We supply floor-care machines to a large appliance group that reopens our price every year. It wants a robot vacuum with a mop pad for flats with hard floors, short carpet and pets. The robot must map rooms up to 6 m across, also in the dark, and drive in straight lanes. It must stop at stairs and on touching furniture, and clean along skirting boards. Owners empty the dust, fill the water and clear hair without tools, and change the battery with a screwdriver.

It parks on the group's existing dock: two sprung floor contacts 71 mm apart, 19 V and 0.6 A, with a 38 kHz infrared beacon. The battery voltage is the group's standard. A parked robot must not wet a wooden floor.

We are plastics moulders with hand assembly lines. Our presses take one material per shot, and the line has no time for shimming or adjusting.

| Target | Value |
|---|---|
| Volume | 50,000 a year |
| Factory cost | at most €85 |
| Height | at most 110 mm |
| Gap it must pass and turn in | 380 mm, all projections included |
| Dry mass | at most 3.0 kg |
| Battery | 14.4 V nominal |
| Hard floor, standard mode | 1.5 h at 24 W |
| Dust; water | at least 200 ml each |
| Load when both are full | 0.32 kg |
| Travel speed | at least 0.25 m/s |
| Door sill | 15 mm |
| Suction, inlet shut | at least 1.5 kPa |
| Parked with a full tank | no drip in 12 h |
| Housing round battery and main board | UL 94 V-0 |

## Design

### What the brief asks of the machine

Full, the robot weighs 2.6 + 0.32 = 2.92 kg, or 28.6 N. The 2.6 kg is an estimate. I take a steady drag of a fifth of that weight for pad, brushes and short carpet: 5.7 N.

Running 1.5 h at 24 W takes 36 Wh. The 24 W divides into blower 9, brush roller 6, wheels 3, side brushes 2, and scanner and logic 4.

### Turning between chair legs

| Question | Chosen | Rejected, and why |
|---|---|---|
| Plan | Round, 325 mm over the bumper | A square nose reaches further into corners, but its own corners sweep a circle. To turn in 380 mm it could be only 380/√2 = 269 mm wide, less than the 273 mm over the wheel wells. |
| Finding the way | Turning laser scanner in a turret | A camera saves the turret's 14 mm but is blind in the dark. The 110 mm limit leaves room for the turret. |
| Bin | Drawer at the rear, with tank and mop | A bin under a top lid brings water in above the boards. |
| Water feed | Pump | A gravity feed keeps running while parked. |
| Cells | Four of 2.6 Ah | Four of 2.2 Ah give 31.7 Wh, or 1.3 h. |

The drive wheels stand near the middle, 207 mm apart, so the robot turns on the spot. Battery and caster lie ahead of them, the bin behind. The cells lie two by two in a pack 19 mm high, with the main board above.

Two side brushes reach 76 mm from their axes, 9 mm past the widest part of the bumper.

### Wheels that follow the floor

Each gear case is also the swing arm. It turns 26° about a pin 62 mm from the axle, which lets the wheel drop 28 mm. A long spring pulls with about 8 N at 48 mm above the pivot. The axle is 60.5 mm behind the pivot, so the tyre gets 8 × 48/60.5 = 6.3 N. The robot's weight overcomes this on a flat floor and holds the arm on its stop.

Cost settles the drive: brushed motors and moulded gears instead of brushless hub motors. Four stages give 3 × 3.5 × 2.83 × 2 = 59.5 to 1. Meshing gears are of unlike plastics.

| Axis | Needed | Given |
|---|---|---|
| Each drive wheel | 2.9 N × 32.5 mm = 0.09 N m | 0.15 N m steady, 0.6 peak |
| Brush roller | on a hard floor about 1.2 N × 20 mm = 0.024 N m, to be tested | 0.06 N m at 1,200 rpm |
| Side brush | bristle drag, to be tested | 0.03 N m, or 0.4 N at the tip |
| Fan | air load, to be tested | 8 mN m at 22,000 rpm = 18 W |
| Scanner | belt and bearing friction, to be tested | 3 mN m at 300 rpm |

At peak the two tyres could push 37 N, more than the robot weighs, so grip normally gives way first. The axle runs in sintered bushes. The wheel's share of the weight puts 22 N on the larger, under 0.5 MPa on 8 × 6 mm; tooth and drive forces add to it.

The last acetal pinion is the weak link. In a stall it sees 0.6 N m / 10.8 mm = 56 N on 5 mm of face at module 0.6. With a form factor of 0.3 that is about 60 MPa, close to acetal's strength. The motor bridge limits the current to 0.6 A, but that is what sets the 0.6 N m, so the tooth has no margin: pinion and axle gear need wider faces before release.

### Over the sill

The belly stands 10 mm up and rises toward the rim. The caster's underside is a skew cone that leads an edge down at 43° to 4.5 mm above the floor.

### Brush, air and dust

The roller is 40 mm across and 138 mm long, with two rubber blades and two rows of tufts. Its housing floats by 5°, 2 mm down and 3 mm up, so the brush rests on the floor by its own weight. A silicone bellows joins the moving throat to the fixed bin.

Air goes through the bin, foam and pleats, along a welded duct to the blower, and out through a grille of 147 holes of 2 mm. About half of them face the duct's mouth, which gives some 230 mm² against 452 mm² at the blower's inlet; the others are fed only round the mouth's edge. The back pressure is to be tested. The fan's tip speed is 55 m/s, so 0.55 × 1.2 × 55² is about 2 kPa when shut.

### Keeping water where it belongs

The tank wraps round the dust room. A full tank stands 58 mm above the nozzle, a head of 0.57 kPa. The pump's sprung outlet valve opens at 3 kPa, so it stays shut while parked. The pad is 4 mm thick under a carrier 3.2 mm above the floor, which squeezes it by 0.8 mm.

### Feeling furniture

The bumper slides 3 mm on two springs. They push with 1 N each at rest and 1.5 N each at the stop. Two switches tell left from right. Three infrared sensors look for stairs and three for walls, all on one type of hood. A seventh hood holds the dock's beacon receivers.

### Materials and tools at 50,000 a year

| Pieces | Material | Process |
|---|---|---|
| Chassis, top frame, battery hatch, bumper and strip, wheel covers, guard, roller housing, sensor hoods, port frame, duct | ABS V0 | injection moulding |
| Top plate, wheels, roller core, bin, tank top, mop carrier | ABS | injection moulding; core also drilled |
| Turret cap | PC-ABS | injection moulding |
| Key panel | PC | injection moulding |
| Curved windows; cliff windows | PC V0 | injection moulding; die cutting |
| Gear cases and lids, axle gears | PA6-GF30 | injection moulding |
| First, third and cluster gears, caster swivel, bearing cap, bin latch | acetal | injection moulding |
| Second and socket gears, caster and tail rollers | PA6 | injection moulding |
| Side brush hubs | PP | injection moulding, drilled |
| Parking mat, in the box | PP | injection moulding |
| Tyres, roller blades; lip, flap | natural rubber | pressed; die cutting |
| Bellows, blower mount, plug, grommet | silicone | pressed |
| Seals; mop pad | foam; fabric | die cutting |
| Charging plates; cap disc | brass; aluminium | stamping |
| Caster stem | steel | cold heading |

Shell walls are mostly 2.0 mm with 0.6° of draft. The chassis is shaped to leave its mould without slides. Since a press takes one material per shot, tyres, lip and seals are separate pieces that are stretched, glued or squeezed on.

Motors, blower, scanner, pump, battery, speaker, switches, bearings and screws are bought.

### Cables

The looms of the side sensors and the speaker run above the wheel wells and through a slotted post on each side, clear of the arms. Those of scanner and keys have 150 mm loops, so they can be plugged in while the top is held over the chassis.

### Assembly and service

1. Fit caster, charging plates, sensors and bumper switches to the chassis.
2. Put in the wheel modules from below and hook their springs from above.
3. Add side drives, roller unit, blower, duct and main board.
4. Slide in the bin. Plug in the finished top and fix it with eight screws from below.
5. Slide on the bumper and screw its lower strip to it.
6. Fit battery, hatch, roller, guard, side brushes and mop from below.

The bin has a finger latch, the roller guard two. The hatch has two screws; each side brush pulls off. A wheel module comes out only with the top off, because of its spring. No step calls for shims or adjustment; a tolerance sum must still show that the fits allow this.

### Check against the brief

- **Volume:** every shaped piece is tooled, but 50,000 a year isn't shown; press cycles and assembly times have to be worked out.
- **Cost:** not costed, so the €85 isn't shown; pieces, bought parts and labour must be priced before release. Brushed motors, the slide-free chassis mould, shared hoods and one spring type for bumper and latch serve it.
- **Height:** met, 97 mm.
- **Gap:** passing is met, 2 × (95.5 + 76) = 343 mm with the brushes sideways. Turning is missed with the bristles counted: their tips sweep 2 × (133 + 76) = 418 mm and must bend against the furniture. The rigid body turns in 325 mm. Tufts reaching 190 − 133 = 57 mm would turn, but end 10 mm inside the bumper, short of skirting boards; the buyer must say whether bristles count.
- **Mass:** 2.6 kg estimated; to be weighed.
- **Battery and run time:** 14.4 V met; 37.4 Wh / 24 W = 1.56 h when new. An aged pack falls short; unless the buyer accepts 1.5 h for a new pack only, it needs larger cells. The 24 W is to be tested.
- **Dust:** met as room below the filter, 141 × 58 × 31 mm or about 250 ml. The inlet starts 13 mm above the bin's floor, so how far the bin fills before the air flow drops is to be tested.
- **Water:** met, about 55 cm² × 47 mm = 260 ml.
- **Load:** the wheel torque covers 0.32 kg at the assumed drag. With a full tank, pad and tail roller carry the rear, which adds drag; to be tested.
- **Speed:** met, 85 rpm × 204 mm = 0.29 m/s.
- **Sill:** missed at a creep; with a run-up to be tested. At a square 15 mm edge a creeping wheel needs a friction of 1.6, so the robot relies on tread and momentum. On a sill less than about 85 mm wide the caster comes down before the wheels reach it, and the belly, 10 mm up, rubs; it must rise by 5 mm between caster and wheels. If a full tank keeps the tail down once the wheels are up, the mop carrier's upright front meets the edge at least 3 mm too low; it needs a ramp. The tyre needs deeper blocks, in line across its width instead of staggered, with gaps that let the edge in; trials must set depth and gap.
- **Suction:** about 2 kPa estimated; to be tested.
- **Drip:** valve margin is fivefold; the 12 h are to be tested. A pad still wet from the last run would lie on the wood, so a light grey mat, 340 × 180 mm and 1 mm thick, comes in the box; it adds to the cost. Taped down with its near edge 133 mm behind the dock's contacts, it reaches at least 35 mm past the pad all round. Its thickness squeezes at most 175 cm² × 1 mm = 18 ml out of a soaked pad, and its rim, 0.5 mm high, holds 34 × 18 × 0.05 = 31 ml. Keeping wood dry under the pad is met where the mat is laid.
- **V-0:** met. Chassis and hatch enclose the battery; chassis and top frame cover the main board below and above. A bumper of plain ABS would leave the board's housing open to fire in front, so bumper, strip, windows, sensor hoods, wheel covers, roller housing and guard, port frame and duct are of V-0 grades too, which cost more. We buy only grades whose rating holds at the piece's thinnest wall, about 1 mm at hoods and cliff windows.
- **Dock:** met; plates 71 mm apart and two 38 kHz receivers. At 11.4 W a charge takes at least 3.3 h.
- **Mapping to 6 m, straight lanes:** to be tested with the bought scanner and the wheel motors' encoders.
- **Stairs, touch, skirting boards:** sensors and brushes are provided; to be tested.
- **Short carpet:** not shown; the roller's torque there is to be measured. The mop pad can't lift, so the buyer must say whether owners may take it off for carpet.
- **Service:** dust, water and the brush roller's hair by hand, met; battery by screwdriver, met. A screw under each side brush would call for a screwdriver to clear its hair, so the hub snaps onto its shaft, which the motor's maker moulds with a split end. Each of the two prongs pushes outward with about 8 N; over barbs of 45° a pull of some 25 N frees the hub by hand, so this part is met too. The hold is to be tested on carpet. Hair round the caster and tail rollers is missed: their pins are pressed in and the caster's stem is clipped from inside, so all three must be redrawn to come out by hand.

Another weakness is that the turret has no touch switch. Under furniture between 83 and 97 mm high, the bumper passes and the turret strikes, so stopping on touch is missed there. The cap must ride on springs and press a switch; its travel and its guides round the scanner have to be worked out.

The model below has none of the changes still called for above, and it shows the robot without its mat. Next:

1. Settle the bristles with the buyer and the sill by trial; either can alter the chassis, so release waits.
2. Redraw the turret cap with the top plate and top frame round it, the last gear pair of each wheel, the belly, the mop carrier's front, and the caster and tail rollers' mounts. Then do the tolerance sum and the costing. Release waits for all this too.
3. Draw the mat for its mould, which may follow before first delivery.

design.py (build123d, millimetres) builds the pieces and their assembly, and ends with product, the parts list, where each made piece names the folder of its shop programs. Its other words: bodies: what moves as one, the first standing still; joins: how the copies of a body hold; joints: a tree, each at 0 in the pose drawn; stops: copies that meet at the end of a range; couples: gears, screws, belts and cables; followers: pushed along until they touch; rolls: how it runs on the floor; springs: their two ends; cables: drawn only; order: each copy with the way it comes from, and how far; show: about six seconds of the product at work; along: threaded on before the wire is fixed; bends: pressed aside as the other moves; limbs: a latch, tab or flap that bends as part of its piece; yearly: how many are made in a year; spec: the ratings, loads, sizes and flows of such a product; drives: what moves each axis; tools: tool points with their payload. Part 1 of 4:

FILE: design.py
"""Robot vacuum with laser scanner, two side brushes, a rear bin and tank, and a mop pad. The nose points to -y."""

from functools import cache
from math import acos, asin, atan2, cos, degrees, hypot, pi, radians, sin, sqrt, tan

from build123d import *


# ---- Mouldings and screws
WALL = 2.0
THIN_WALL = 1.6
TALL_WALL = 2.6  # at the root of a wall that is 50 high
DRAFT, CASE_DRAFT, SHUT_OFF = 0.6, 1.2, 3.0
FILLET, THIN_FILLET, RIB_FILLET = WALL / 2, THIN_WALL / 2, WALL / 4  # inside corners
CORNER_REACH = 4.0  # what stands lower than this is a step, not a wall
SCREW, PILOT, CLEAR, HEAD_ROOM, BOSS = 2.6, 2.05, 3.0, 5.6, 6.0  # thread-forming screw and its holes
PRESS = 0.99  # a steel pin's hole in plastic, as a share of the pin
SMALL_SCREW, SMALL_PILOT, SMALL_CLEAR, SMALL_BOSS = 2.2, 1.75, 2.6, 4.8
SWITCH_SCREW, SWITCH_PILOT = 2.0, 1.6
WELD_RIDGE = (0.6, 0.3)  # width and height of an energy director, which is drawn as moulded: it melts into the wall
WASHER_HEAD = 6.2  # of the small screws that keep a spring's hook or a plate's edge
HOOK_T, HOOK_LEAN, BARB, HOOK_GAP, RELEASE = 1.25, 0.4, 0.8, 0.2, 50.0  # snap arms; the barb's back is a ramp

# ---- Body
BODY_R = 160.0
BELLY_Z = 10.0
FLOOR_Z = BELLY_Z + WALL
FLAT_R = 126.0  # the belly is flat to here
EDGE_R, EDGE_Z = 146.0, 16.5  # the chassis ends here behind the bumper
SPLIT_Z = 23.0  # foot of the side wall
FENCE_Z = 30.0  # top of the chassis' front rim
DECK_Z = 73.0  # underside of the top frame
SHOULDER_R, SHOULDER_Z = 158.8, DECK_Z + WALL
RIM_OUT_R, RIM_IN_R, RIM_Z = 154.0, 150.0, 81.0
SEAM_FRONT, SEAM_REAR, SEAM_LIP = -0.5, 4.0, (150.6, 153.1)  # the lip leaves the bumper room to yaw
PLATE_R, PLATE_Z, PLATE_T = 142.0, 83.0, 2.6
RING_R, RING_PITCH, RINGS = 131.0, 2.0, 5
PLATE_SCREWS = [(x * s, y) for x, y in ((62, -104), (118, -8), (62, 104)) for s in (1, -1)]
PLATE_SEAT, PLATE_PEG_D = DECK_Z + THIN_WALL, 4.0  # sunk screw heads, and a peg that centres the plate
WELL_D, WELL_Z = 7.4, 60.0  # deep wells for the screws of the top frame
WELLS = [(x * s, y, WELL_D) for x, y in ((53.5, -106), (140.5, -5.5), (121, 88)) for s in (1, -1)] + [(56.5, -47.5, WELL_D), (-22, -136, 11.0)]
LABEL_W, LABEL_Y = 86.0, (-47.0, -15.0)
VENT_BEARING, VENT_Z, VENT_D, VENT_PITCH, VENT_ROW_PITCH = -116.0, 48.5, 2.0, 3.5, 3.1
VENT_ROWS = (13, 16, 17, 18, 19, 18, 17, 16, 13)

# ---- Bumper
BUMPER_TRAVEL = 3.0
BUMPER_Z = SPLIT_Z - 0.3
BAND_R, BAND_Z, BAND_BEARING = 162.3, (30.0, 37.0), 88.0
FLANGE_R, FLANGE_Z = 136.0, (SHOULDER_Z + 0.2, SHOULDER_Z + 2.0)
STRIP_R, STRIP_SCREW_R, STRIP_SCREWS, STRIP_BOSS_Z = 150.0, 156.2, (-85, -45, -18, 18, 45, 85), 32.0
STOP_PEG, STOP_PEG_SIZE, STOP_RIB_X = (58.0, -139.8), (8.0, 3.0), 31.5  # oblong pegs keep the bumper in, ribs take its knocks
FRONT_WINDOW, FRONT_FRAME, FRONT_WINDOW_Z, FRAME_DEPTH = (77.0, 31.5), (91.0, 35.0), 55.0, 1.8
SIDE_WINDOW, SIDE_WINDOW_Z, SIDE_WINDOW_BEARING = (88.0, 20.0), 49.5, 68.0
SPRING_X, SPRING_Z, SPRING_SEATS, SPIGOT_D = 56.0, 40.0, (-125.0, -145.5), 5.59  # the spring's end coil grips the bumper's spigot
BUMP_SWITCH, PUSHER = (40.0, -135.5, 33.0), (44.3, -143.8)
SWITCH_SIZE, SWITCH_HOLES, LEVER_ROOT, LEVER_OUT = (12.8, 6.4, 5.8), 6.5, (-5.6, -3.6), 5.05  # D2F microswitch with two 2 mm holes
LUG_PITCH, LUG_OUT, LEVER_SWING = 5.08, 6.2, 19.0  # its three solder lugs and its lever's stroke

# ---- Turret and keys
TURRET_Y, CAP_R, CAP_Z, SLOT_Z, COLLAR_R = -60.0, 31.6, 97.0, (83.6, 91.8), 33.8
DISC_D, DISC_T = 61.0, 0.5
POST_R, POST_W, POST_BLEND = 28.2, 2.6, 1.2
CAP_SCREW_R, CAP_SCREWS = 43.0, (60, 180, 300)
SCANNER_R, SCANNER_Z, SCANNER_MOTOR = 33.0, 59.0, (36.0, 27.0)
SCANNER_SCREWS = [(x * s, y) for x, y in ((24, -31), (39, -7)) for s in (1, -1)]
KEY_Y, KEY_SIZE, KEY_X, KEY_TRAVEL = -112.5, (49.0, 20.0), 11.5, 0.3
KEY_BOARD, KEY_BOARD_SCREW_X = (68.0, 18.0, 1.0), 30.0
KEY_BOARD_Z, KEY_LEAD = SHOULDER_Z + 1.2, (16.0, 10.0)  # the board lies on a collar, which keeps a spill out of its lead's hole
KEY_PLAY = 0.3  # over the panel's flange, so that no tolerance holds a key down

# ---- Underside
HATCH_W, HATCH_Y, HATCH_SCREW = 134.4, (-99.0, -57.0), (41.0, -54.0)
TONGUE_X, TONGUE_W, TONGUE_T, TONGUE_OUT = 30.0, 10.0, 1.8, 2.7  # the hatch hooks in at its front edge
BATTERY, BATTERY_ROOF = (132.0, 37.0, 19.0), 33.0  # four 18650 cells, two by two
CASTER_Y, CASTER_ROOM_D, CASTER_ROOF, CASTER_BOSS_Z = -120.5, 39.0, 28.0, 35.0
CASTER_D, CASTER_W, CASTER_TRAIL, STEM_D = 18.0, 16.0, 5.0, 4.0
SWIVEL_CONE, SWIVEL_SOLE_D = (4.5, 14.5), 25.0  # foot and top of the swivel's cone, and its flat end round the roller
SWIVEL_FLOOR, SWIVEL_SEAT = 8.6, 2.0  # the swivel is hollow down to this height, but for a rib that reaches so far round the pin's axis
CONTACT, CONTACT_SIZE, CONTACT_T, CONTACT_Z = (35.5, -115.5), (14.0, 19.0), 0.5, (9.4, 18.0)
CONTACT_SCREW_X, CONTACT_KEEPER_X, CONTACT_CHAMFER = 11.2, -9.6, 5.0
CLIFF_R, CLIFF_BEARINGS, CLIFF_SIZE = 146.5, (0.0, 66.3, -66.3), (18.0, 7.0)
IR_BOARD = (18.0, 6.6, 1.0)
HOOD_L, HOOD_FLANGE, PANE_T = 13.3, (21.0, 1.2), 1.0
HOOD_ROOT, HOOD_MOUTH = (0.6, 7.8, 2.5), (1.8, 5.8, 2.0)  # a tunnel's inner and outer x and half its height
FRONT_IR, SIDE_IR, RECEIVER_X = (0.0, -137.6, 50.0), (133.6, -25.0), 4.6  # where the hoods' flanges stand
BOARD_Z, BOARD_T, SOCKET_H = 40.0, 1.6, 6.0
BATTERY_PLUG, PLUG_SIZE, SCANNER_LEAD = (36.0, -80.0), (11.0, 14.0, 5.0), (0.0, -36.0)  # the scanner's pocket drains through its lead's hole, behind the board
CABLE_FORK = (114.0, -66.3, 64.0)  # x, y and the floor of its slot
BOARD_SCREWS = [(x * s, y) for x, y in ((60, -62), (60, -93), (14, -117.5)) for s in (1, -1)]

# ---- Side brushes
BRUSH, BRUSH_ANGLE, BRUSH_REACH = (95.5, -94.5), -17.0, 76.0
HUB_D, HUB_Z, ARM_R, ARM_W = 22.0, (5.5, 15.0), 28.0, 5.0
TUFT_D, TUFT_DEPTH, DRILL_POINT = 2.0, 4.0, 0.6
SNAP_HOLE, SNAP_SLIT, SNAP_BARB = (4.0, 3.2), 2.0, 0.25  # the shaft's split end snaps through the hub's floor
DISH_R, HUB_ROOM_D, HUB_ROOF = 28.0, 25.6, 16.5
SIDE_DRIVE_TURN, SIDE_DRIVE_SPAN, SIDE_DRIVE_EAR, SIDE_DRIVE_Z = 221.5, 23.5, 14.2, (19.0, 25.0, 29.0)

# ---- Wheel modules
WHEEL_D, WHEEL_W, WHEEL_X, AXLE_Y = 65.0, 16.0, 95.5, -1.5
AXLE_Z = WHEEL_D / 2
RIM_D, TREAD_DEPTH, TREAD_BLOCKS = 56.0, 1.5, 28
BEAD = (1.2, 3.0)  # height and width of the ridge that keeps the tyre on its rim
PIVOT, PIVOT_D, ARM_SWING = (-62.0, 19.0), 3.0, 26.0
ARM_X, ARM_RISE, ARM_R_OUT, ARM_DEPTH = 112.5, 21.0, 14.0, 12.5
PIVOT_EARS = ((84.0, 87.0), (116.0, 119.0))
PIVOT_BORE, PIVOT_LAND = PIVOT_D + 0.1, 12.0  # the arm's bore is straight so far from the outer ear, which keeps the wheel square against the spring, and drafted beyond
WHEEL_WELL_X = WHEEL_X - 2.5  # the wall beside the tyre leaves room for the play of arm and axle
WHEEL_STAGES = ((0.6, 36, 12), (0.5, 42, 12), (0.5, 34, 12), (0.5, 28, 14))  # module, wheel, pinion, from the axle on
SHIFT, BACKLASH = 0.3, 0.1
GEAR_X = [sum(m * (a + b) / 2 for m, a, b in WHEEL_STAGES[:k]) for k in range(5)]
GEAR_PIN_D, GEAR_LENGTH, GEAR_W, END_PLAY = 2.0, 9.9, 4.0, 0.3
THRUST_LAND, GATE_GROOVE = 0.8, (2.0, 0.6)  # a gear's hub bears on a land round its pin, and its gate's vestige runs free in a groove outside that: width and depth
PIN_FOOT, PIN_L = 0.8, 14.0  # the gears' pins are shut in at both ends
LID_SCREWS = [(x, 15.6 * s) for x in (3.0, 38.0) for s in (1, -1)]
LID_BOSS = 5.4
WHEEL_MOTOR_D, WHEEL_MOTOR_L, WHEEL_MOTOR_HOLES = 24.4, 30.8, (17.0, 3.0, 0.5)  # 370 can motor: two M3 holes
AXLE_D, BUSH_L, STUB_D, HEX_AF = 8.0, 6.0, 5.0, 6.4
SPRING_PEG, SPRING_POST, PEG_L, HOOK_ROOM = (-44.0, 67.2), (118.5, 30.0), 9.6, 3.3
WHEEL_SHAFT = (2.0, 6.4)  # the motor's shaft and the boss round it
COVER_SCREWS = ((72.6, -67.5, 12.2), (72.6, -27.0, 12.2), (133.4, -42.0, 17.2))  # x, y and height of the seat
DROP_SWITCH = (89.3, -40.3, 23.25)  # on the cover: the motor's can presses it in the last 5 degrees of the drop

# ---- Roller unit
ROLLER_Y, ROLLER_D, ROLLER_X = 24.0, 40.0, (-72.0, 66.0)
ROLLER_Z = ROLLER_D / 2
CORE_D, CORE_BORE, CORE_KEY = 21.0, 15.8, (2.0, 0.9, 6.0)
BLADE_T, BLADE_V, GROOVE = 2.0, 6.0, (9.6, 13.0)  # each blade runs so far to either side of the axis, between ribs of this foot and top
ROW_R, ROW_V, ROW_TUFTS, ROW_DEPTH = 12.0, 12.0, 14, 3.0  # two rows of tufts, each a V of so many degrees either way
TUNNEL_R, TUNNEL_X, TUNNEL_FOOT, SHELF_Z = 21.5, (-79.0, 70.0), 7.0, 13.0
GUARD_X, GUARD_Y, GUARD_Z, MOUTH = 88.0, (0.5, 55.5), 5.0, (-77.0, 69.5, 4.5, 44.0)
LATCH_X, LATCH_W, LATCH_GRIP = 55.0, 10.0, (23.0, 4.2)
LATCH_LEGS, LATCH_TOP = (-6.4, -4.4, -1.3, 0.2), 22.0  # the faces of a finger latch's free and fixed leg
SKID_W, SKID_Z = 3.5, 3.6
FLOAT, FLOAT_ARMS, FLOAT_SWING = (-32.0, 17.0), ((-18.0, 1), (63.0, -1)), (-2.0, 3.0)  # the brush rests on the floor, with 2 mm left to sink
FLOAT_REST_Y, CLAMP_OUT, CLAMP_SCREW_Y = -11.0, 4.7, 6.5
THROAT_W, THROAT_Z, THROAT_END = 58.0, (27.0, 41.0), 53.0
FOLD_OUT, FOLD_Z, PORT_X, PORT_Y, PORT_HOLE = 10.5, 2.3, 43.0, (58.4, 60.0), 1.5  # the bellows' fold, and the frame that holds its far end
FOLD_T, LIP_REACH = 0.55, 1.5  # of 30 Shore A, the fold lets the unit sink by its weight; the lip follows the bin through its latch's play
ROLLER_STAGES, ROLLER_RISE = ((0.8, 24, 14), (0.8, 48, 12)), 55.0
ROLLER_GEAR_X = [sum(m * (a + b) / 2 for m, a, b in ROLLER_STAGES[:k]) for k in range(3)]
ROLLER_MOTOR_D, ROLLER_MOTOR_L, ROLLER_MOTOR_HOLES, ROLLER_SHAFT = 27.7, 38.0, (16.0, 2.5, 0.45), (2.3, 10.0)  # 385 can motor: two M2.5 holes
FLANGE_SCREWS = ((44.0, 41.5), (27.0, 48.0))
SQUARE = 5.0  # drive square of the roller and the side brushes

# ---- Air
BLOWER, BLOWER_D, BLOWER_Z, IMPELLER_D, BLOWER_RPM = (-43.5, -26.0), 58.0, (26.0, 36.0, 53.0), 48.0, 22000  # about 2 kPa when shut
INLET_D, CHIMNEY = 24.0, (-87.5, -65.0, -16.5, 1.0)
MOUNT_D, MOUNT_Z = 30.0, 24.0
DUCT_Z, DUCT_END, GASKET_T = (55.0, 70.6), 60.15, 3.0
SUMP_X, SUMP_Y, SUMP_Z = -84.0, 42.0, 35.0  # behind the wheel the exhaust goes down to the height of the grille
EXHAUST_WALL, EXHAUST_MOUTH, MUFFLER_T = ((-149.6, SUMP_Y), (-133.2, 80.0)), (7.4, 36.1), 5.0  # the wall that faces the grille, and the mouth along it
DUCT_LEGS, LEG_Z = ((-9.0, -17.0), (-68.5, -50.2), (-118.2, 65.0)), 26.0
OUTLET_X, OUTLET_Z = (-30.0, 28.0), (57.5, 65.5)
SPEAKER, SPEAKER_D, SPEAKER_Z = (-135.0, 52.0), 23.0, 24.0

# ---- Bin, tank and mop
BAY_X, BAY_Y, LEDGE_X = 110.0, 60.0, 104.0
BIN_X, BIN_Y, BIN_R, BIN_Z = 109.3, 62.0, 159.3, 70.5
DUST_X, DUST_Y, WING_Y, LATCH_ROOM = 71.0, 123.0, 93.0, (13.0, 134.0)
FILTER_Z, GRIP_Y, GRIP_DEPTH, SEAL_GAP, FLAP_T = (45.0, 55.0), 93.5, 5.0, 1.4, 0.5
CATCH_Y, CATCH_TRAVEL, CATCH_Z, CATCH_SEAT = 139.0, 3.0, 56.0, 47.9
FILL, FILL_D, FILL_TAB = (-50.0, 136.0), 14.0, 12.0
HOSE_D, GROMMET = 3.0, 6.0
PUMP, PUMP_D, NOZZLE = (86.0, 82.0), 15.0, (80.0, 69.5)
ROOM_CORNER = 2.0  # the upright corners of the tank and the other rooms
LID_REBATE = 1.0  # the bin lid lies in the tank top, which covers the whole wall under it
POGO_X, POGO_W, POGO_Z = 90.0, 14.0, 62.5
PUMP_TOP = FLOOR_Z + WALL + 36
TAIL_Y, TAIL_Z, TAIL_D, TAIL_W = 148.0, 6.0, 11.0, 8.0
MOP_X, MOP_Y, MOP_R, MOP_NOTCH = 134.0, 58.0, 157.0, (25.0, 138.0)
PAD_T, CARRIER_Z, CLIP = 4.0, (3.2, 9.5), (96.0, 72.0)  # the floor squeezes the pad by 0.8 against the carrier
TAPE, TAPES, DRIP_Y = (80.0, 10.0, 0.6), ((-84, 65), (0, 65), (84, 65), (-50, 116), (50, 116)), 71.2  # three tapes hold the leading edge


# ---- Sketches
def polygon(points, r=0):
    area = sum(a[0] * b[1] - a[1] * b[0] for a, b in zip(points, [*points[1:], points[0]]))
    with BuildSketch() as s:
        Polygon(*(points if area > 0 else points[::-1]), align=None)
        if r:
            fillet(s.vertices(), r)
    return s.sketch


def rect(x0, x1, y0, y1, r=0):
    return polygon([(x0, y0), (x1, y0), (x1, y1), (x0, y1)], r)


def oblong(x, y, w, h, r=0):
    return rect(x - w / 2, x + w / 2, y - h / 2, y + h / 2, r)


def disc(x, y, d):
    with BuildSketch() as s:
        with Locations((x, y)):
            Circle(d / 2)
    return s.sketch


def hexagon(across):
    with BuildSketch() as s:
        RegularPolygon(across / 2, 6, major_radius=False)
    return s.sketch


def wrapped(*circles):
    """The outline that a band takes round circles (x, y, r), given counter-clockwise."""
    normals = [atan2(b[1] - a[1], b[0] - a[0]) - acos((a[2] - b[2]) / hypot(b[0] - a[0], b[1] - a[1])) for a, b in zip(circles, circles[1:] + circles[:1])]
    on = lambda c, t: (c[0] + c[2] * cos(t), c[1] + c[2] * sin(t))
    with BuildSketch() as s:
        with BuildLine():
            for k, c in enumerate(circles):
                start, end = normals[k - 1], normals[k]
                ThreePointArc(on(c, start), on(c, start + (end - start) % (2 * pi) / 2), on(c, end))
                Line(on(c, end), on(circles[(k + 1) % len(circles)], end))
        make_face()
    return s.sketch


def grown(sketch, by):
    with BuildSketch() as s:
        add(sketch)
        offset(amount=by, kind=Kind.INTERSECTION)
    return s.sketch


def blunted(sketch, r):
    """Its sharp corners are rounded; where it is round already, it stays."""
    with BuildSketch() as s:
        add(sketch)
        ways = lambda v: [e % t for e in s.edges() for t in (0, 1) if (e @ t - Vector(v)).length < 0.001]
        fillet([v for v in s.vertices() if Vector.cross(*ways(v)).length > 0.1], r)
    return s.sketch


def rounded(sketch, r):
    with BuildSketch() as s:
        add(sketch)
        fillet(s.vertices(), r)
    return s.sketch


def sector(r, start, end):
    """A slice of the body's plan between two bearings, less than 180 degrees apart."""
    return disc(0, 0, 2 * r) & polygon([(0, 0), *(bearing(2 * r, start + (end - start) * k / 2) for k in range(3))])


def teeth(module, count, shift, turn=0.0):
    """An involute spur gear of 20 degrees with round roots and a tooth on +x; turn is in pitches."""
    pitch_r, pressure = module * count / 2, radians(20)
    base, tip, root = pitch_r * cos(pressure), pitch_r + module * (1 + shift), pitch_r - module * (1.25 - shift)
    involute = lambda r: tan(a := acos(min(base / r, 1))) - a
    half = lambda r: (module * (pi / 2 + 2 * shift * tan(pressure)) - BACKLASH / 2) / (2 * pitch_r) + involute(pitch_r) - involute(r)
    low = max(root + 0.3 * module, base - 0.6 * module)
    on = lambda r, t: (r * cos(t), r * sin(t))
    edges = []
    for k in range(count):
        t, step = 2 * pi * (k + turn) / count, 2 * pi / count
        flank = lambda side: [on(r, t + side * half(r)) for r in (low, (max(base, root) + tip) / 2, tip)]
        edges += [Edge.make_three_point_arc(*flank(-1)), Edge.make_line(flank(-1)[2], flank(1)[2]), Edge.make_three_point_arc(*flank(1)[::-1])]
        edges.append(Edge.make_three_point_arc(flank(1)[0], on(root, t + step / 2), on(low, t + step - half(low))))
    return Face(Wire(edges))


# ---- Places
def bearing(r, angle):
    """A point in plan, so many degrees from the nose toward +x."""
    return (r * sin(radians(angle)), -r * cos(radians(angle)))


def swung(point, centre, angle):
    dx, dy, a = point[0] - centre[0], point[1] - centre[1], radians(angle)
    return (centre[0] + dx * cos(a) - dy * sin(a), centre[1] + dx * sin(a) + dy * cos(a))


def turned(shape, angle):
    return shape.rotate(Axis.Z, angle)


def pair(*shapes):
    """The shapes, and their mirror images on the robot's other side."""
    return [*shapes, *(s.mirror(Plane.YZ) for s in shapes)]


def arm_plane(side):
    """The inner face of a wheel's gear case: x toward the motor, z outboard."""
    return Plane((side * ARM_X, AXLE_Y, AXLE_Z), (0, -cos(radians(ARM_RISE)), sin(radians(ARM_RISE))), (side, 0, 0))


ROLLER_PLANE = Plane((TUNNEL_X[1] + WALL, ROLLER_Y, ROLLER_Z), (0, -cos(radians(ROLLER_RISE)), sin(radians(ROLLER_RISE))), (1, 0, 0))
in_plane = lambda plane, y, z: tuple(plane.to_local_coords(Vector(plane.origin.X, y, z)))[:2]
of_plane = lambda plane, x, y: tuple(plane.from_local_coords((x, y, 0)))[1:]
ROOF_Z = of_plane(arm_plane(1), *LID_SCREWS[1])[1] + LID_BOSS / 2  # the arm rests under the roof of its well
DROP_STOP = swung(of_plane(arm_plane(1), *LID_SCREWS[2]), PIVOT, -ARM_SWING)
ROLLER_NOSE_R = 12.7
FLOAT_STOP = swung(of_plane(ROLLER_PLANE, ROLLER_GEAR_X[2], 0), FLOAT, FLOAT_SWING[1])
FLOAT_REST_Z = swung((FLOAT_REST_Y + 0.8, SHELF_Z), FLOAT, FLOAT_SWING[0])[1]
CLAMP_SCREWS = [(x + s * CLAMP_OUT, FLOAT[0] + t * CLAMP_SCREW_Y) for x, s in FLOAT_ARMS for t in (-1, 1)]
DROP_HOLES = [(DROP_SWITCH[1] + s * SWITCH_HOLES / 2, DROP_SWITCH[2]) for s in (-1, 1)]
SIDE_DRIVE_EARS = [swung((BRUSH[0] + x, BRUSH[1]), BRUSH, SIDE_DRIVE_TURN) for x in (-SIDE_DRIVE_EAR, SIDE_DRIVE_SPAN + SIDE_DRIVE_EAR)]
wall_r = lambda z: BODY_R - (BODY_R - SHOULDER_R) * (z - SPLIT_Z) / (SHOULDER_Z - SPLIT_Z)
lean = lambda height: height * tan(radians(DRAFT))


# ---- Features
def prism(sketch, z0, z1, draft=DRAFT, on=Plane.XY):
    """The sketch, true to size at z0, extruded to z1; its sides lean in by the draft (out, if that is negative)."""
    way, bodies = (1 if z1 > z0 else -1), []
    for face in sketch.faces():
        body = Solid.extrude(face.moved(Location((0, 0, z0))), (0, 0, z1 - z0))
        if draft:
            body = body.draft([f for f in body.faces() if abs(f.normal_at().Z) < 0.5], Plane((0, 0, z0), z_dir=(0, 0, way)), draft)
        bodies.append(body.moved(on.location))
    return bodies[0] if len(bodies) == 1 else Compound(bodies)


def post(x, y, d, z0, z1, draft=DRAFT):
    return prism(disc(x, y, d), z0, z1, draft)


def hole(x, y, d, z0, z1):
    return post(x, y, d, z0, z1, 0)


def along_x(sketch, x0, x1, draft=0):
    """A sketch in (y, z), extruded along x."""
    return prism(sketch, x0, x1, draft, Plane.YZ)


def along_y(sketch, y0, y1, draft=0):
    """A sketch in (x, z), extruded along y."""
    return prism(sketch, -y0, -y1, draft, Plane.XZ)


def spun(profile, x=0, y=0):
    """A profile in (r, z), revolved about an upright axis. The seam lies to the rear."""
    return Solid.revolve(Plane.YZ * polygon(profile).face(), 360, Axis.Z).moved(Location((x, y, 0)))


def tapered(low, z0, high, z1, on=Plane.XY):
    return Solid.make_loft([(on * Pos(0, 0, z) * s).face().outer_wire() for s, z in ((low, z0), (high, z1))], ruled=True)


def weld_ridge(band, z):
    """An energy director that hangs from the height z."""
    return prism(band, z, z - WELD_RIDGE[1], 35)


def inside_corners(part, longer=0, within=None):
    """The edges at which two walls meet in a sharp inside corner: those longer than so much, within a plan. Low steps and ledges don't count."""
    sides, found = {}, []
    for face in part.faces():
        for edge in face.edges():
            sides.setdefault(edge, []).append(face)
    for edge, faces in sides.items():
        if len(faces) == 2 and edge.length > longer and (not within or within.distance_to((*tuple(edge @ 0.5)[:2], 0)) < 0.01):
            normals = [f.normal_at(edge @ 0.5) for f in faces]
            runs_on = lambda face, own, other: all(face.distance_to(edge @ 0.5 + (other - own * other.dot(own)).normalized() * far) < far / 20 for far in (CORNER_REACH / 4, CORNER_REACH))
            if 45 < normals[0].get_angle(normals[1]) < 150 and all(map(runs_on, faces, normals, normals[::-1])):
                found.append(edge)
    return found


def eased(body, z, r=FILLET):
    """The body with its rim at the height z rounded. Cut away, it leaves a pocket with round corners."""
    return body.fillet(r, body.edges().filter_by_position(Axis.Z, z - 0.001, z + 0.001))


def rooted(body, z, r=FILLET):
    """The body, which stands on a floor at the height z or hangs from it, with a fillet round its root."""
    size = body.bounding_box()
    floor = prism(rect(size.min.X - 2 * r, size.max.X + 2 * r, size.min.Y - 2 * r, size.max.Y + 2 * r), z, z + (1 if size.center().Z < z else -1), 0)
    whole = floor.fuse(body)
    level = whole.faces().filter_by(Plane.XY).filter_by_position(Axis.Z, z - 0.001, z + 0.001)
    return whole.fillet(r, [e for e in level.edges() if e.distance_to(body) < 0.001]) - floor


def pad(*bodies):
    add([s for b in bodies for s in b.solids()])


def cut(*bodies):
    add([s for b in bodies for s in b.solids()], mode=Mode.SUBTRACT)


def keep(body):
    add(body.solids(), mode=Mode.INTERSECT)


# ---- Chassis and its covers
@cache
def belly(depth, dished=True):
    """All that lies more than depth above the belly's skin."""
    body = spun([(0, BELLY_Z + depth), (FLAT_R, BELLY_Z + depth), (EDGE_R, EDGE_Z + depth), (153 - depth / 4, 18 + depth), (159 - depth, 21 + depth * 0.7),
                 (BODY_R - depth, SPLIT_Z + depth / 2), (BODY_R - depth, RIM_Z), (0, RIM_Z)])
    dish = spun([(0, 0), (DISH_R + 4, 0), (DISH_R + 4, BELLY_Z + depth - 1), (DISH_R - 8, FLOOR_Z + depth), (0, FLOOR_Z + depth)], *BRUSH)
    return body.cut(*pair(dish)) if dished else body


def skin(depth):
    return belly(0) - belly(depth)


def bulge(r, inset):
    """The rim steps out round a side brush."""
    return disc(0, 0, 2 * r) & polygon([(0, 0), bearing(140 - inset, 24.5), bearing(165, 36 + inset), bearing(165, 50 - inset), bearing(140 - inset, 59.5)])


def cliff(more, angle):
    return turned(oblong(0, -CLIFF_R, CLIFF_SIZE[0] + 2 * more, CLIFF_SIZE[1] + 2 * more, 1.5 + more), angle)


def chassis_plan(inset):
    plan = disc(0, 0, 2 * (EDGE_R - inset)) + pair(bulge(EDGE_R + 3.3 - inset, inset)) + rect(-170, 170, SEAM_REAR + inset, 170)
    side = TALL_WALL if inset else 0
    return plan - rect(-BAY_X - side, BAY_X + side, BAY_Y - side, 200)


def wheel_well(more=0):
    plan = polygon([(76.4, -68), (123.8, -68), (129.5, -55), (129.5, -37.5), (134.5, -37.5), (134.5, 16), (128.5, 16), (128.5, 23), (122.5, 23), (122.5, 39), (WHEEL_WELL_X, 39), (WHEEL_WELL_X, -22), (76.4, -22)], 1.2 if not more else 0)
    return rounded(grown(plan, more), 2.4) if more else plan


def wheel_cover_plan(more=0):
    return rounded(grown(polygon([(68.9, -71.3), (122, -71.3), (131, -50.5), (137, -45.6), (137, -37.7), (93.8, -37.7), (93.8, -20.7), (68.9, -20.7)]), more or 0.01), 1.2)


def hatch_plan(more=0):
    plan = rect(-HATCH_W / 2 - more, HATCH_W / 2 + more, HATCH_Y[0] - more, HATCH_Y[1] + more, 1.5)
    return plan + pair(rect(HATCH_SCREW[0] - 4.4 - more, HATCH_SCREW[0] + 4.4 + more, HATCH_Y[1] - 8, HATCH_SCREW[1] + 4.4 + more, 4))


def battery_bay(more=0):
    return oblong(0, sum(HATCH_Y) / 2, BATTERY[0] + 1.4 + 2 * more, BATTERY[1] + 1.4 + 2 * more, 1.5 + more)


def tongue_windows():
    """Through the front wall of the battery's bay."""
    return pair(prism(rect(TONGUE_X - TONGUE_W / 2 - 0.3, TONGUE_X + TONGUE_W / 2 + 0.3, HATCH_Y[0] - TONGUE_OUT - 0.8, HATCH_Y[0] + 3), FLOOR_Z, FLOOR_Z + TONGUE_T + 0.4, 0))


def hood_post(s):
    return oblong(s * (HOOD_FLANGE[0] / 2 + 0.2), 0, 2.8, 4.2, 0.8)


def hood_slot(x, y, z, angle, count=1):
    """Two posts, and the slot in which the flanges of so many sensor hoods stand."""
    place, top = Location((x, y, 0), angle), z + count * CLIFF_SIZE[1] - 1.5
    return [prism(hood_post(s), z - 1, top).moved(place) for s in (1, -1)], prism(oblong(0, 0, HOOD_FLANGE[0] + 0.2, HOOD_FLANGE[1] + 0.1), z, top + 1, -DRAFT).moved(place)


def stop_peg(more, front=0, back=0):
    """The plan of a bumper's peg, which lies along the strip, or of its way from front to back."""
    (x, y), (long, wide) = STOP_PEG, STOP_PEG_SIZE
    a, b = (swung((x + s * (long - wide) / 2, y), STOP_PEG, degrees(atan2(x, -y))) for s in (-1, 1))
    return wrapped(*((px, py + dy, wide / 2 + more) for (px, py), dy in ((a, front), (b, front), *(((b, back), (a, back)) if back else ()))))


def spring_seat():
    """Open toward the front, where its cheeks flare to catch the spring's free end."""
    half = [(3.8, 0), (3.8, -3), (5.6, -7), (7.1, -7), (5.3, -2.7), (5.3, 1.5)]
    return polygon([(SPRING_X + x, SPRING_SEATS[0] + y) for x, y in (*half, *((-x, y) for x, y in half[::-1]))])


def blower_cup():
    """The blower's rubber mount sits in it, on a cross of ribs."""
    rim = MOUNT_Z + 8
    quarters = disc(*BLOWER, MOUNT_D - 2 * lean(rim - MOUNT_Z)) - [oblong(*BLOWER, w, h) for w, h in ((MOUNT_D + 1, 1.2), (1.2, MOUNT_D + 1))]
    cores = [eased(core, FLOOR_Z, THIN_FILLET) for core in prism(rounded(quarters, 1.2), MOUNT_Z, FLOOR_Z).solids()]
    return rooted(post(*BLOWER, MOUNT_D + 2 * THIN_WALL, rim, FLOOR_Z, -DRAFT), FLOOR_Z, THIN_FILLET).cut(post(*BLOWER, MOUNT_D, rim, MOUNT_Z), *cores)

def make_chassis():
    under = BELLY_Z - 1
    standing = lambda sketch, top: prism(sketch, top, under, -DRAFT)  # true to size at its top
    stud = lambda x, y, d, top: standing(disc(x, y, d), top)
    room_d, roof_top = CASTER_ROOM_D, ROOF_Z + WALL
    switch_posts = [(BUMP_SWITCH[0] + s * SWITCH_HOLES / 2, BUMP_SWITCH[1]) for s in (-1, 1)]
    with BuildPart() as chassis:
        # tub, front rim, walls and ledges of the bin's bay
        pad(prism(chassis_plan(0), SPLIT_Z, under))
        cut(prism(chassis_plan(WALL), SPLIT_Z, BELLY_Z) & belly(WALL))
        walls = chassis_plan(0) - chassis_plan(WALL)
        pad(prism(walls & rect(-170, 170, -170, -12), SPLIT_Z, FENCE_Z),
            prism(walls & (rect(-130, 130, 40, 170) & disc(0, 0, 2 * 156)) - rect(-PORT_X - 0.2, PORT_X + 0.2, 0, 100), SPLIT_Z, DECK_Z - 0.3),
            *pair(prism(rect(LEDGE_X, BAY_X + 1, BAY_Y - 1, 170) & disc(0, 0, 2 * 157), SPLIT_Z, SPLIT_Z - WALL),
                  prism(rect(LEDGE_X, LEDGE_X + 2, BAY_Y - 1.3, BIN_Y + lean(BIN_Z - SPLIT_Z)), SPLIT_Z, 55)))
        # hoods over what is fitted from below
        pad(prism(hatch_plan(WALL), BELLY_Z, FLOOR_Z + WALL), prism(battery_bay(WALL), FLOOR_Z, BATTERY_ROOF + WALL),
            post(0, CASTER_Y, room_d + 2 * WALL, BELLY_Z, CASTER_ROOF + WALL), post(0, CASTER_Y, 8.4, CASTER_ROOF, CASTER_BOSS_Z), prism(oblong(0, HATCH_Y[0] - 1, 15, 3.6), FLOOR_Z, CASTER_ROOF + WALL),
            prism(rect(-13, 13, HATCH_Y[1], HATCH_Y[1] + 7), FLOOR_Z - 1, FLOOR_Z + 3.5),
            *pair(prism(wheel_well(WALL), BELLY_Z, roof_top), prism(wheel_cover_plan(1.2), BELLY_Z, SPLIT_Z) - belly(2 * WALL),
                  prism(oblong(*CONTACT, CONTACT_SIZE[0] + 4.6, CONTACT_SIZE[1] + 4.6, 2), FLOOR_Z - 1, CONTACT_Z[1] - 3),
                  stud(*HATCH_SCREW, BOSS, 22), post(*HATCH_SCREW, 11, FLOOR_Z, FLOOR_Z + 3.6),
                  *(stud(x, y, BOSS, seat + 10) for x, y, seat in COVER_SCREWS), *(stud(x, y, 10.4, seat + 3.4) for x, y, seat in COVER_SCREWS)),
            *(post(x, y, d + 2 * THIN_WALL, BELLY_Z, WELL_Z + WALL) for x, y, d in WELLS),
            *(b for a in CLIFF_BEARINGS for b in (prism(cliff(1.8, a), SPLIT_Z, FENCE_Z), prism(cliff(1.8, a), SPLIT_Z, EDGE_Z))))
        # posts, seats and ribs
        front_posts, front_slot = hood_slot(*FRONT_IR, 0, 2)
        side_posts, side_slot = hood_slot(*SIDE_IR, roof_top, 90)
        pad(*pair(*(stud(x, y, BOSS, SIDE_DRIVE_Z[1]) for x, y in SIDE_DRIVE_EARS),
                  stud(CONTACT[0] + CONTACT_SCREW_X, CONTACT[1], SMALL_BOSS, CONTACT_Z[1]), stud(CONTACT[0] + CONTACT_KEEPER_X, CONTACT[1], SMALL_BOSS - 0.4, CONTACT_Z[1] + CONTACT_T),
                  prism(oblong(STOP_RIB_X, -141.5, 1.6, 23) & disc(0, BUMPER_TRAVEL, 2 * (wall_r(FENCE_Z) - WALL)), FENCE_Z - 0.5, SPLIT_Z - 0.1, -DRAFT),
                  standing(oblong(STOP_RIB_X, -135, 1.6, 12), FENCE_Z - 0.5), prism(oblong(*CABLE_FORK[:2], WALL, 6.4), ROOF_Z, DECK_Z - 0.4),
                  *(stud(x, y, SMALL_BOSS - 0.4, BUMP_SWITCH[2]) for x, y in switch_posts), post(*switch_posts[1], SWITCH_SCREW - 0.1, BUMP_SWITCH[2], BUMP_SWITCH[2] + 3),
                  standing(spring_seat(), SPRING_Z + 5), prism(stop_peg(1.8, 0.2, 5.2), SPLIT_Z - 0.1, SPLIT_Z + 2.5), prism(stop_peg(1.9, 0.2, 5.2) & disc(0, 0, 2 * (EDGE_R - 1)), SPLIT_Z + 0.5, FLOOR_Z, -DRAFT),
                  *(prism(rect(PORT_X - 3, PORT_X + 3, PORT_Y[0] - 1.8, PORT_Y[1] + 1.7), SPLIT_Z, z) for z in (46, SPLIT_Z - WALL)), prism(rect(PORT_X - 3, PORT_X + 3, PORT_Y[0] - 1.8, PORT_Y[0]), SPLIT_Z, FLOOR_Z - 1, -DRAFT),
                  post(*SPRING_POST, BOSS + 1, ROOF_Z, SPRING_PEG[1] - HOOK_ROOM), post(*SPRING_POST, SMALL_BOSS, SPRING_PEG[1] - HOOK_ROOM, SPRING_PEG[1] + HOOK_ROOM), *side_posts),
            *(post(x, y, BOSS, BOARD_Z, (CASTER_ROOF if abs(x) < 20 else BATTERY_ROOF) + 1, -DRAFT) for x, y in BOARD_SCREWS),
            *(stud(x, y, BOSS, LEG_Z) for x, y in DUCT_LEGS),
            blower_cup(),
            standing(disc(*SPEAKER, SPEAKER_D - 1) - disc(*SPEAKER, SPEAKER_D - 4), SPEAKER_Z),
            *(b for x, s in FLOAT_ARMS for b in (standing(oblong(x + s * 3.4, FLOAT[0], 3, 9), FLOAT[1] + 1.6), standing(oblong(x, FLOAT_REST_Y, 6, 1.6), FLOAT_REST_Z))),
            *(stud(x, y, BOSS - 0.6, FLOAT[1] + 1.6) for x, y in CLAMP_SCREWS),
            prism(oblong(*FRONT_IR[:2], HOOD_FLANGE[0] + 1, 1.6), FRONT_IR[2], CASTER_ROOF + 1, -DRAFT), *(standing(hood_post(s).moved(Location(FRONT_IR[:2])), FRONT_IR[2] - 1) for s in (1, -1)), *front_posts,
            standing(rect(WELLS[-1][0] + 5, -HOOD_FLANGE[0] / 2, FRONT_IR[1] - 1.4, FRONT_IR[1] + 0.6), FRONT_IR[2] - 2),  # ties the post to the well beside it
            *(standing(rect(x - 0.6, x + 0.6, HATCH_Y[1] - 1, -4), FLOOR_Z + 5) for x in (6, 28)))
        # the belly's face, with rings round the brush hubs
        keep(belly(0))
        pad(*pair(post(*BRUSH, HUB_ROOM_D + 3.6, HUB_ROOF + WALL, BELLY_Z + 1, -DRAFT)))
        # pockets from below
        cut(prism(hatch_plan(0.2), FLOOR_Z, BELLY_Z - 1, -DRAFT), eased(prism(battery_bay(), FLOOR_Z - 1, BATTERY_ROOF), BATTERY_ROOF),
            prism(rect(-11, 11, HATCH_Y[1] - 0.5, HATCH_Y[1] + 5, 1), BELLY_Z - 1, FLOOR_Z + 1.5, 5), prism(rect(-LABEL_W / 2, LABEL_W / 2, *LABEL_Y, 1), BELLY_Z - 1, BELLY_Z + 0.3, 0),
            eased(post(0, CASTER_Y, room_d, BELLY_Z - 1, CASTER_ROOF), CASTER_ROOF),
            *pair(eased(prism(wheel_well(), BELLY_Z - 1, ROOF_Z), ROOF_Z, RIB_FILLET), prism(wheel_cover_plan(0.2) + rect(129, 134.4, -38, -36), BELLY_Z - 1, SPLIT_Z, 0) - belly(WALL), eased(post(*BRUSH, HUB_ROOM_D, BELLY_Z, HUB_ROOF), HUB_ROOF),
                  post(*HATCH_SCREW, 8.4, BELLY_Z, FLOOR_Z + 1.8, 0), *(post(x, y, 7.8, BELLY_Z, seat + 1.6, 0) for x, y, seat in COVER_SCREWS),
                  prism(oblong(*CONTACT, CONTACT_SIZE[0] + 0.4, CONTACT_SIZE[1] + 0.6), CONTACT_Z[1] - 3, BELLY_Z - 1, -DRAFT), prism(oblong(*CONTACT, CONTACT_SIZE[0] + 6, CONTACT_SIZE[1] + 7, 4), BELLY_Z + 0.4, BELLY_Z - 1, -3)),
            *(post(x, y, d, BELLY_Z - 1, WELL_Z) for x, y, d in WELLS),
            *(b for a in CLIFF_BEARINGS for b in (prism(cliff(0.1, a), SPLIT_Z, FENCE_Z + 1, -DRAFT), prism(cliff(0.1, a), SPLIT_Z, BELLY_Z, -DRAFT))))
        # openings and screw holes
        roof_opening = polygon([(77.2, -62.6), (120, -62.6), (127.2, -57.5), (128.6, -54), (128.6, -36.5), (129.8, -36.5), (129.8, -3.5), (113, -3.5), (113, 29), (WHEEL_WELL_X + 0.8, 29), (WHEEL_WELL_X + 0.8, -23), (77.2, -23)], 0.5)
        cut(prism(rect(-GUARD_X - 2, GUARD_X + 2, GUARD_Y[0] - 1.5, GUARD_Y[1] + 1, 1) + pair(rect(LATCH_X - 13, LATCH_X + 13, LATCH_LEGS[0] - 1.6, 3, 1.5)), BELLY_Z - 0.1, FLOOR_Z + 1.5, -2),
            prism(rect(-PORT_X - 0.2, PORT_X + 0.2, PORT_Y[0] - 0.1, PORT_Y[1] + 0.1), SPLIT_Z, 47, -DRAFT), *(prism(rect(x - 2.5, x + 2.5, FLOAT_REST_Y + 1.5, 0), FLOOR_Z - 0.6, FLOOR_Z + 0.1, 0) for x, s in FLOAT_ARMS),
            prism(oblong(BATTERY_PLUG[0], BATTERY_PLUG[1] + 5, PLUG_SIZE[0] + 4, PLUG_SIZE[1] + 14, 2), BATTERY_ROOF - 1, BATTERY_ROOF + 3, 0), *tongue_windows(),
            hole(0, CASTER_Y, STEM_D + 0.2, CASTER_ROOF - 1, CASTER_BOSS_Z + 1),
            *pair(prism(roof_opening, roof_top + 0.01, ROOF_Z - FILLET, -2), hole(*BRUSH, 9, HUB_ROOF - 1, HUB_ROOF + 3), side_slot,
                  prism(stop_peg(0.15, 0.15, BUMPER_TRAVEL + 0.35), SPLIT_Z - 0.2, SPLIT_Z + 3, 0),
                  prism(oblong(*CABLE_FORK[:2], WALL + 2, 2.2), CABLE_FORK[2], DECK_Z, -DRAFT),
                  hole(*HATCH_SCREW, PILOT, BELLY_Z, 23), *(hole(x, y, PILOT, BELLY_Z, seat + 11) for x, y, seat in COVER_SCREWS),
                  *(hole(x, y, PILOT, SIDE_DRIVE_Z[1] - 7, SIDE_DRIVE_Z[1] + 1) for x, y in SIDE_DRIVE_EARS),
                  *(hole(CONTACT[0] + x, CONTACT[1], SMALL_PILOT, FLOOR_Z - 0.6, CONTACT_Z[1] + 1) for x in (CONTACT_SCREW_X, CONTACT_KEEPER_X)), hole(*switch_posts[0], SWITCH_PILOT, BUMP_SWITCH[2] - 6, BUMP_SWITCH[2] + 1),
                  hole(*SPRING_POST, SMALL_PILOT, SPRING_PEG[1] - 6, DECK_Z)),
            *(hole(x, y, CLEAR, WELL_Z - 1, WELL_Z + 3) for x, y, d in WELLS),
            *(hole(x, y, PILOT, (CASTER_ROOF + 2 if abs(x) < 20 else BATTERY_ROOF - 1), BOARD_Z + 1) for x, y in BOARD_SCREWS),
            *(hole(x, y, PILOT, FLOOR_Z + 2, LEG_Z + 1) for x, y in DUCT_LEGS), front_slot,
            *(prism(oblong(x + s * 3.4, FLOAT[0], 5, PIVOT_D + 0.2), FLOAT[1] - 1.55, FLOAT[1] + 3, -DRAFT) for x, s in FLOAT_ARMS), *(hole(x, y, SMALL_PILOT, FLOOR_Z - 0.4, 20) for x, y in CLAMP_SCREWS),
            prism(oblong(POGO_X, BAY_Y - 1, POGO_W + 0.2, 6), POGO_Z - 4, DECK_Z, -DRAFT))
        # round inside corners, tighter where the floor is narrow
        narrow = disc(*SPEAKER, SPEAKER_D - 3) + pair(disc(*BRUSH, HUB_ROOM_D + 5), rect(WHEEL_WELL_X - WALL, FLAT_R, 25, 41.5), rect(BAY_X + 2, BAY_X + 4, BAY_Y, 100))
        fillet(inside_corners(chassis.part, within=narrow), RIB_FILLET)
        fillet(inside_corners(chassis.part, 10.5), THIN_FILLET)
        fillet(inside_corners(chassis.part, within=Sketch() + [disc(x, y, d + 5) for x, y, d in WELLS if y > BAY_Y]), RIB_FILLET)
        crowded = disc(*BLOWER, MOUNT_D + 1) + pair(rect(61, 64, -134, -123), rect(68, 72, -129, -124), rect(138, 142, -12, 1), rect(45, 51, -127, -110))  # posts stand too close for a fillet
        fillet(inside_corners(chassis.part, 3, disc(0, 0, 2 * BODY_R) - crowded), RIB_FILLET)
    return chassis.part


def make_left_wheel_cover():
    with BuildPart() as cover:
        pad(prism(wheel_cover_plan(), BELLY_Z - 1, SPLIT_Z, 0) & skin(WALL))
        pad(*(post(x, y, 7.2, seat + 1.6, BELLY_Z, 0) & belly(0.5) for x, y, seat in COVER_SCREWS),
            *(prism(rect(*ear, PIVOT[0] - 4.6, PIVOT[0] + 4.6, 0.6), PIVOT[1] + 4.2, BELLY_Z, -DRAFT) & belly(1) for ear in PIVOT_EARS),
            prism(rect(118, 121, DROP_STOP[0] - 3.5, DROP_STOP[0] + 1), DROP_STOP[1] - LID_BOSS / 2, BELLY_Z, -DRAFT) & belly(1),
            *(prism(rect(x, x + 1.2, -57, -39), FLOOR_Z + 3.5, BELLY_Z, -DRAFT) & belly(1) for x in (80, 104)),
            *(post(DROP_SWITCH[0] + 2.16, y, 4.2, z + 2.3, BELLY_Z, -DRAFT) & belly(1) for y, z in DROP_HOLES), prism(rect(DROP_SWITCH[0] + 0.06, DROP_SWITCH[0] + 1.7, DROP_HOLES[0][0] - 2.5, DROP_HOLES[1][0] + 2.5), DROP_SWITCH[2] + 2.3, BELLY_Z, -DRAFT) & belly(1))
        cut(*(b for x, y, seat in COVER_SCREWS for b in (hole(x, y, HEAD_ROOM - 0.3, BELLY_Z - 1, seat), hole(x, y, CLEAR, BELLY_Z, seat + 3))),
            *(along_x(disc(*PIVOT, PIVOT_D * PRESS), a - 1, b + 1) for a, b in PIVOT_EARS), *(along_x(disc(y, z, SWITCH_PILOT), DROP_SWITCH[0] - 1, DROP_SWITCH[0] + 5) for y, z in DROP_HOLES))
    return cover.part


def make_right_wheel_cover():
    with BuildPart() as cover:
        add(mirror(make_left_wheel_cover(), Plane.YZ, mode=Mode.PRIVATE))
    return cover.part


def make_battery_hatch():
    with BuildPart() as hatch:
        pad(prism(hatch_plan(), FLOOR_Z, BELLY_Z))
        pad(*pair(post(*HATCH_SCREW, 7.8, FLOOR_Z, FLOOR_Z + 1.8)), prism(battery_bay(-0.3) - battery_bay(-1.4), FLOOR_Z, FLOOR_Z + 0.9),
            prism(rect(-8, 8, HATCH_Y[1] - 1, HATCH_Y[1] + 2, 0.6), FLOOR_Z, FLOOR_Z - 1.2))
        pad(*pair(prism(rect(TONGUE_X - TONGUE_W / 2, TONGUE_X + TONGUE_W / 2, HATCH_Y[0] - TONGUE_OUT, HATCH_Y[0] + 6, 0.8), FLOOR_Z, FLOOR_Z + TONGUE_T)))
        cut(*pair(hole(*HATCH_SCREW, HEAD_ROOM - 0.3, BELLY_Z - 1, FLOOR_Z + 0.2), hole(*HATCH_SCREW, CLEAR, BELLY_Z, FLOOR_Z + 3)))
    return hatch.part


def make_sensor_hood():
    """Two black tunnels, toed in, with a wall between them: their fields of view overlap at the floor. It looks along z from the board's face."""
    tunnel_plan = lambda x0, x1, half: rect(x0, x1, -half, half, 0.5)
    with BuildPart() as hood:
        pad(prism(oblong(0, 0, HOOD_FLANGE[0], CLIFF_SIZE[1], 0.4), 0, HOOD_FLANGE[1], 0), prism(oblong(0, 0, *CLIFF_SIZE, 1.4), HOOD_FLANGE[1], HOOD_L))
        cut(*pair(tapered(tunnel_plan(*HOOD_ROOT), 0, tunnel_plan(*HOOD_MOUTH), HOOD_L)))
    return hood.part


def make_cliff_window():
    with BuildPart() as window:
        extrude(oblong(0, 0, CLIFF_SIZE[0] - 0.3, CLIFF_SIZE[1] - 0.3, 1.3), PANE_T)
    return window.part


def make_dock_receiver():
    with BuildPart() as receiver:  # its lens looks along z
        pad(prism(oblong(0, 0, 5, 6.95), -2.8, 0, 0), post(0, 0, 4, 0, 2, 25), *(prism(rect(x - 0.25, x + 0.25, 0, 6), -1.6, -1.2, 0) for x in (-2.2, 0, 2.2)))
    return receiver.part


def make_charging_plate():
    w, t, (low, high) = CONTACT_SIZE[0], CONTACT_T, CONTACT_Z
    with BuildPart() as plate:
        with BuildSketch(Plane.XZ) as section:
            Polygon((-w / 2, low), (w / 2, low), (w / 2, high), (CONTACT_SCREW_X + 3, high), (CONTACT_SCREW_X + 3, high + t), (w / 2 - t, high + t),
                    (w / 2 - t, low + t), (t - w / 2, low + t), (t - w / 2, high + t), (-w / 2, high + t), align=None)
            corner = lambda x, z: section.vertices().sort_by_distance((x, z, 0))[0]
            fillet([corner(-w / 2, low), corner(w / 2, low), corner(w / 2 - t, high + t)], 2 * t)
            fillet([corner(t - w / 2, low + t), corner(w / 2 - t, low + t), corner(w / 2, high)], t)
        extrude(amount=CONTACT_SIZE[1] / 2, both=True)
        chamfer(plate.edges().filter_by(Axis.Z).group_by(Axis.X)[-1], CONTACT_CHAMFER)
        cut(hole(CONTACT_SCREW_X, 0, SMALL_CLEAR, high - 1, high + 1))
    return plate.part


# ---- Top
def shell_section(foot, flange, end):
    """Side wall, chamfer, hollow rim and the flat that runs in from it, between the heights in flange."""
    return [*foot, (SHOULDER_R, SHOULDER_Z), (RIM_OUT_R, RIM_Z), (RIM_IN_R, RIM_Z), (RIM_IN_R - 0.6, flange[1]), (end, flange[1]), (end, flange[0]), (RIM_IN_R + 1.1, flange[0]),
            (RIM_IN_R + 1.5, RIM_Z - WALL), (RIM_OUT_R - 0.8, RIM_Z - WALL), (SHOULDER_R - WALL, SHOULDER_Z - 0.6), (BODY_R - WALL, foot[0][1])]


def rim_filling(low):
    return spun([(RIM_IN_R + 0.3, low), (SHOULDER_R - 1.2, low), (SHOULDER_R - 1.2, SHOULDER_Z + 0.6), (RIM_OUT_R - 0.4, RIM_Z - 1), (RIM_IN_R + 0.6, RIM_Z - 1)])


def vents():
    rows = [(k - len(VENT_ROWS) // 2, n) for k, n in enumerate(VENT_ROWS)]
    return [turned(along_y(disc((i - (n - 1) / 2) * VENT_PITCH, VENT_Z + k * VENT_ROW_PITCH, VENT_D), -150, -165), VENT_BEARING) for k, n in rows for i in range(n)]


def scanner_plan(more):
    return wrapped((0, 0, SCANNER_R + more), (*SCANNER_MOTOR, 13 + more))


def step_x(foot, z):
    """Where the mould's parting climbs from the foot of a rear wall to the deck, it leans in."""
    return foot - (z - SPLIT_Z) * tan(radians(SHUT_OFF))


BAY_EDGE = (BAY_X, sqrt(wall_r(DECK_Z) ** 2 - BAY_X**2), DECK_Z)  # the upper corner of the bin's opening
BAY_FOOT_X, SEAM_FOOT_X = BAY_X + (DECK_Z - SPLIT_Z) * tan(radians(SHUT_OFF)), BODY_R - 0.2


def wall_end_lands():
    """Left side: a slim facet takes the outer corner off each end of the rear wall, so that the parting can lean along it."""
    seam = [Vector(step_x(SEAM_FOOT_X, z), SEAM_REAR + lean(DECK_Z - z), z) for z in (SPLIT_Z, DECK_Z)]
    bay = [Vector(BAY_EDGE), Vector(BAY_FOOT_X, sqrt(BODY_R**2 - BAY_FOOT_X**2), SPLIT_Z)]
    facet = lambda a, b, across, way: Solid.extrude(Face(Wire.make_polygon([a, b, b + across, a + across])), way)
    past = lambda a, b: b + (b - a) / 5
    return [facet(past(*seam[::-1]), past(*seam), Vector(5, 2), (0, -3, 0)), facet(bay[0], past(*bay), Vector(-4, 0), (0, 6, 0))]
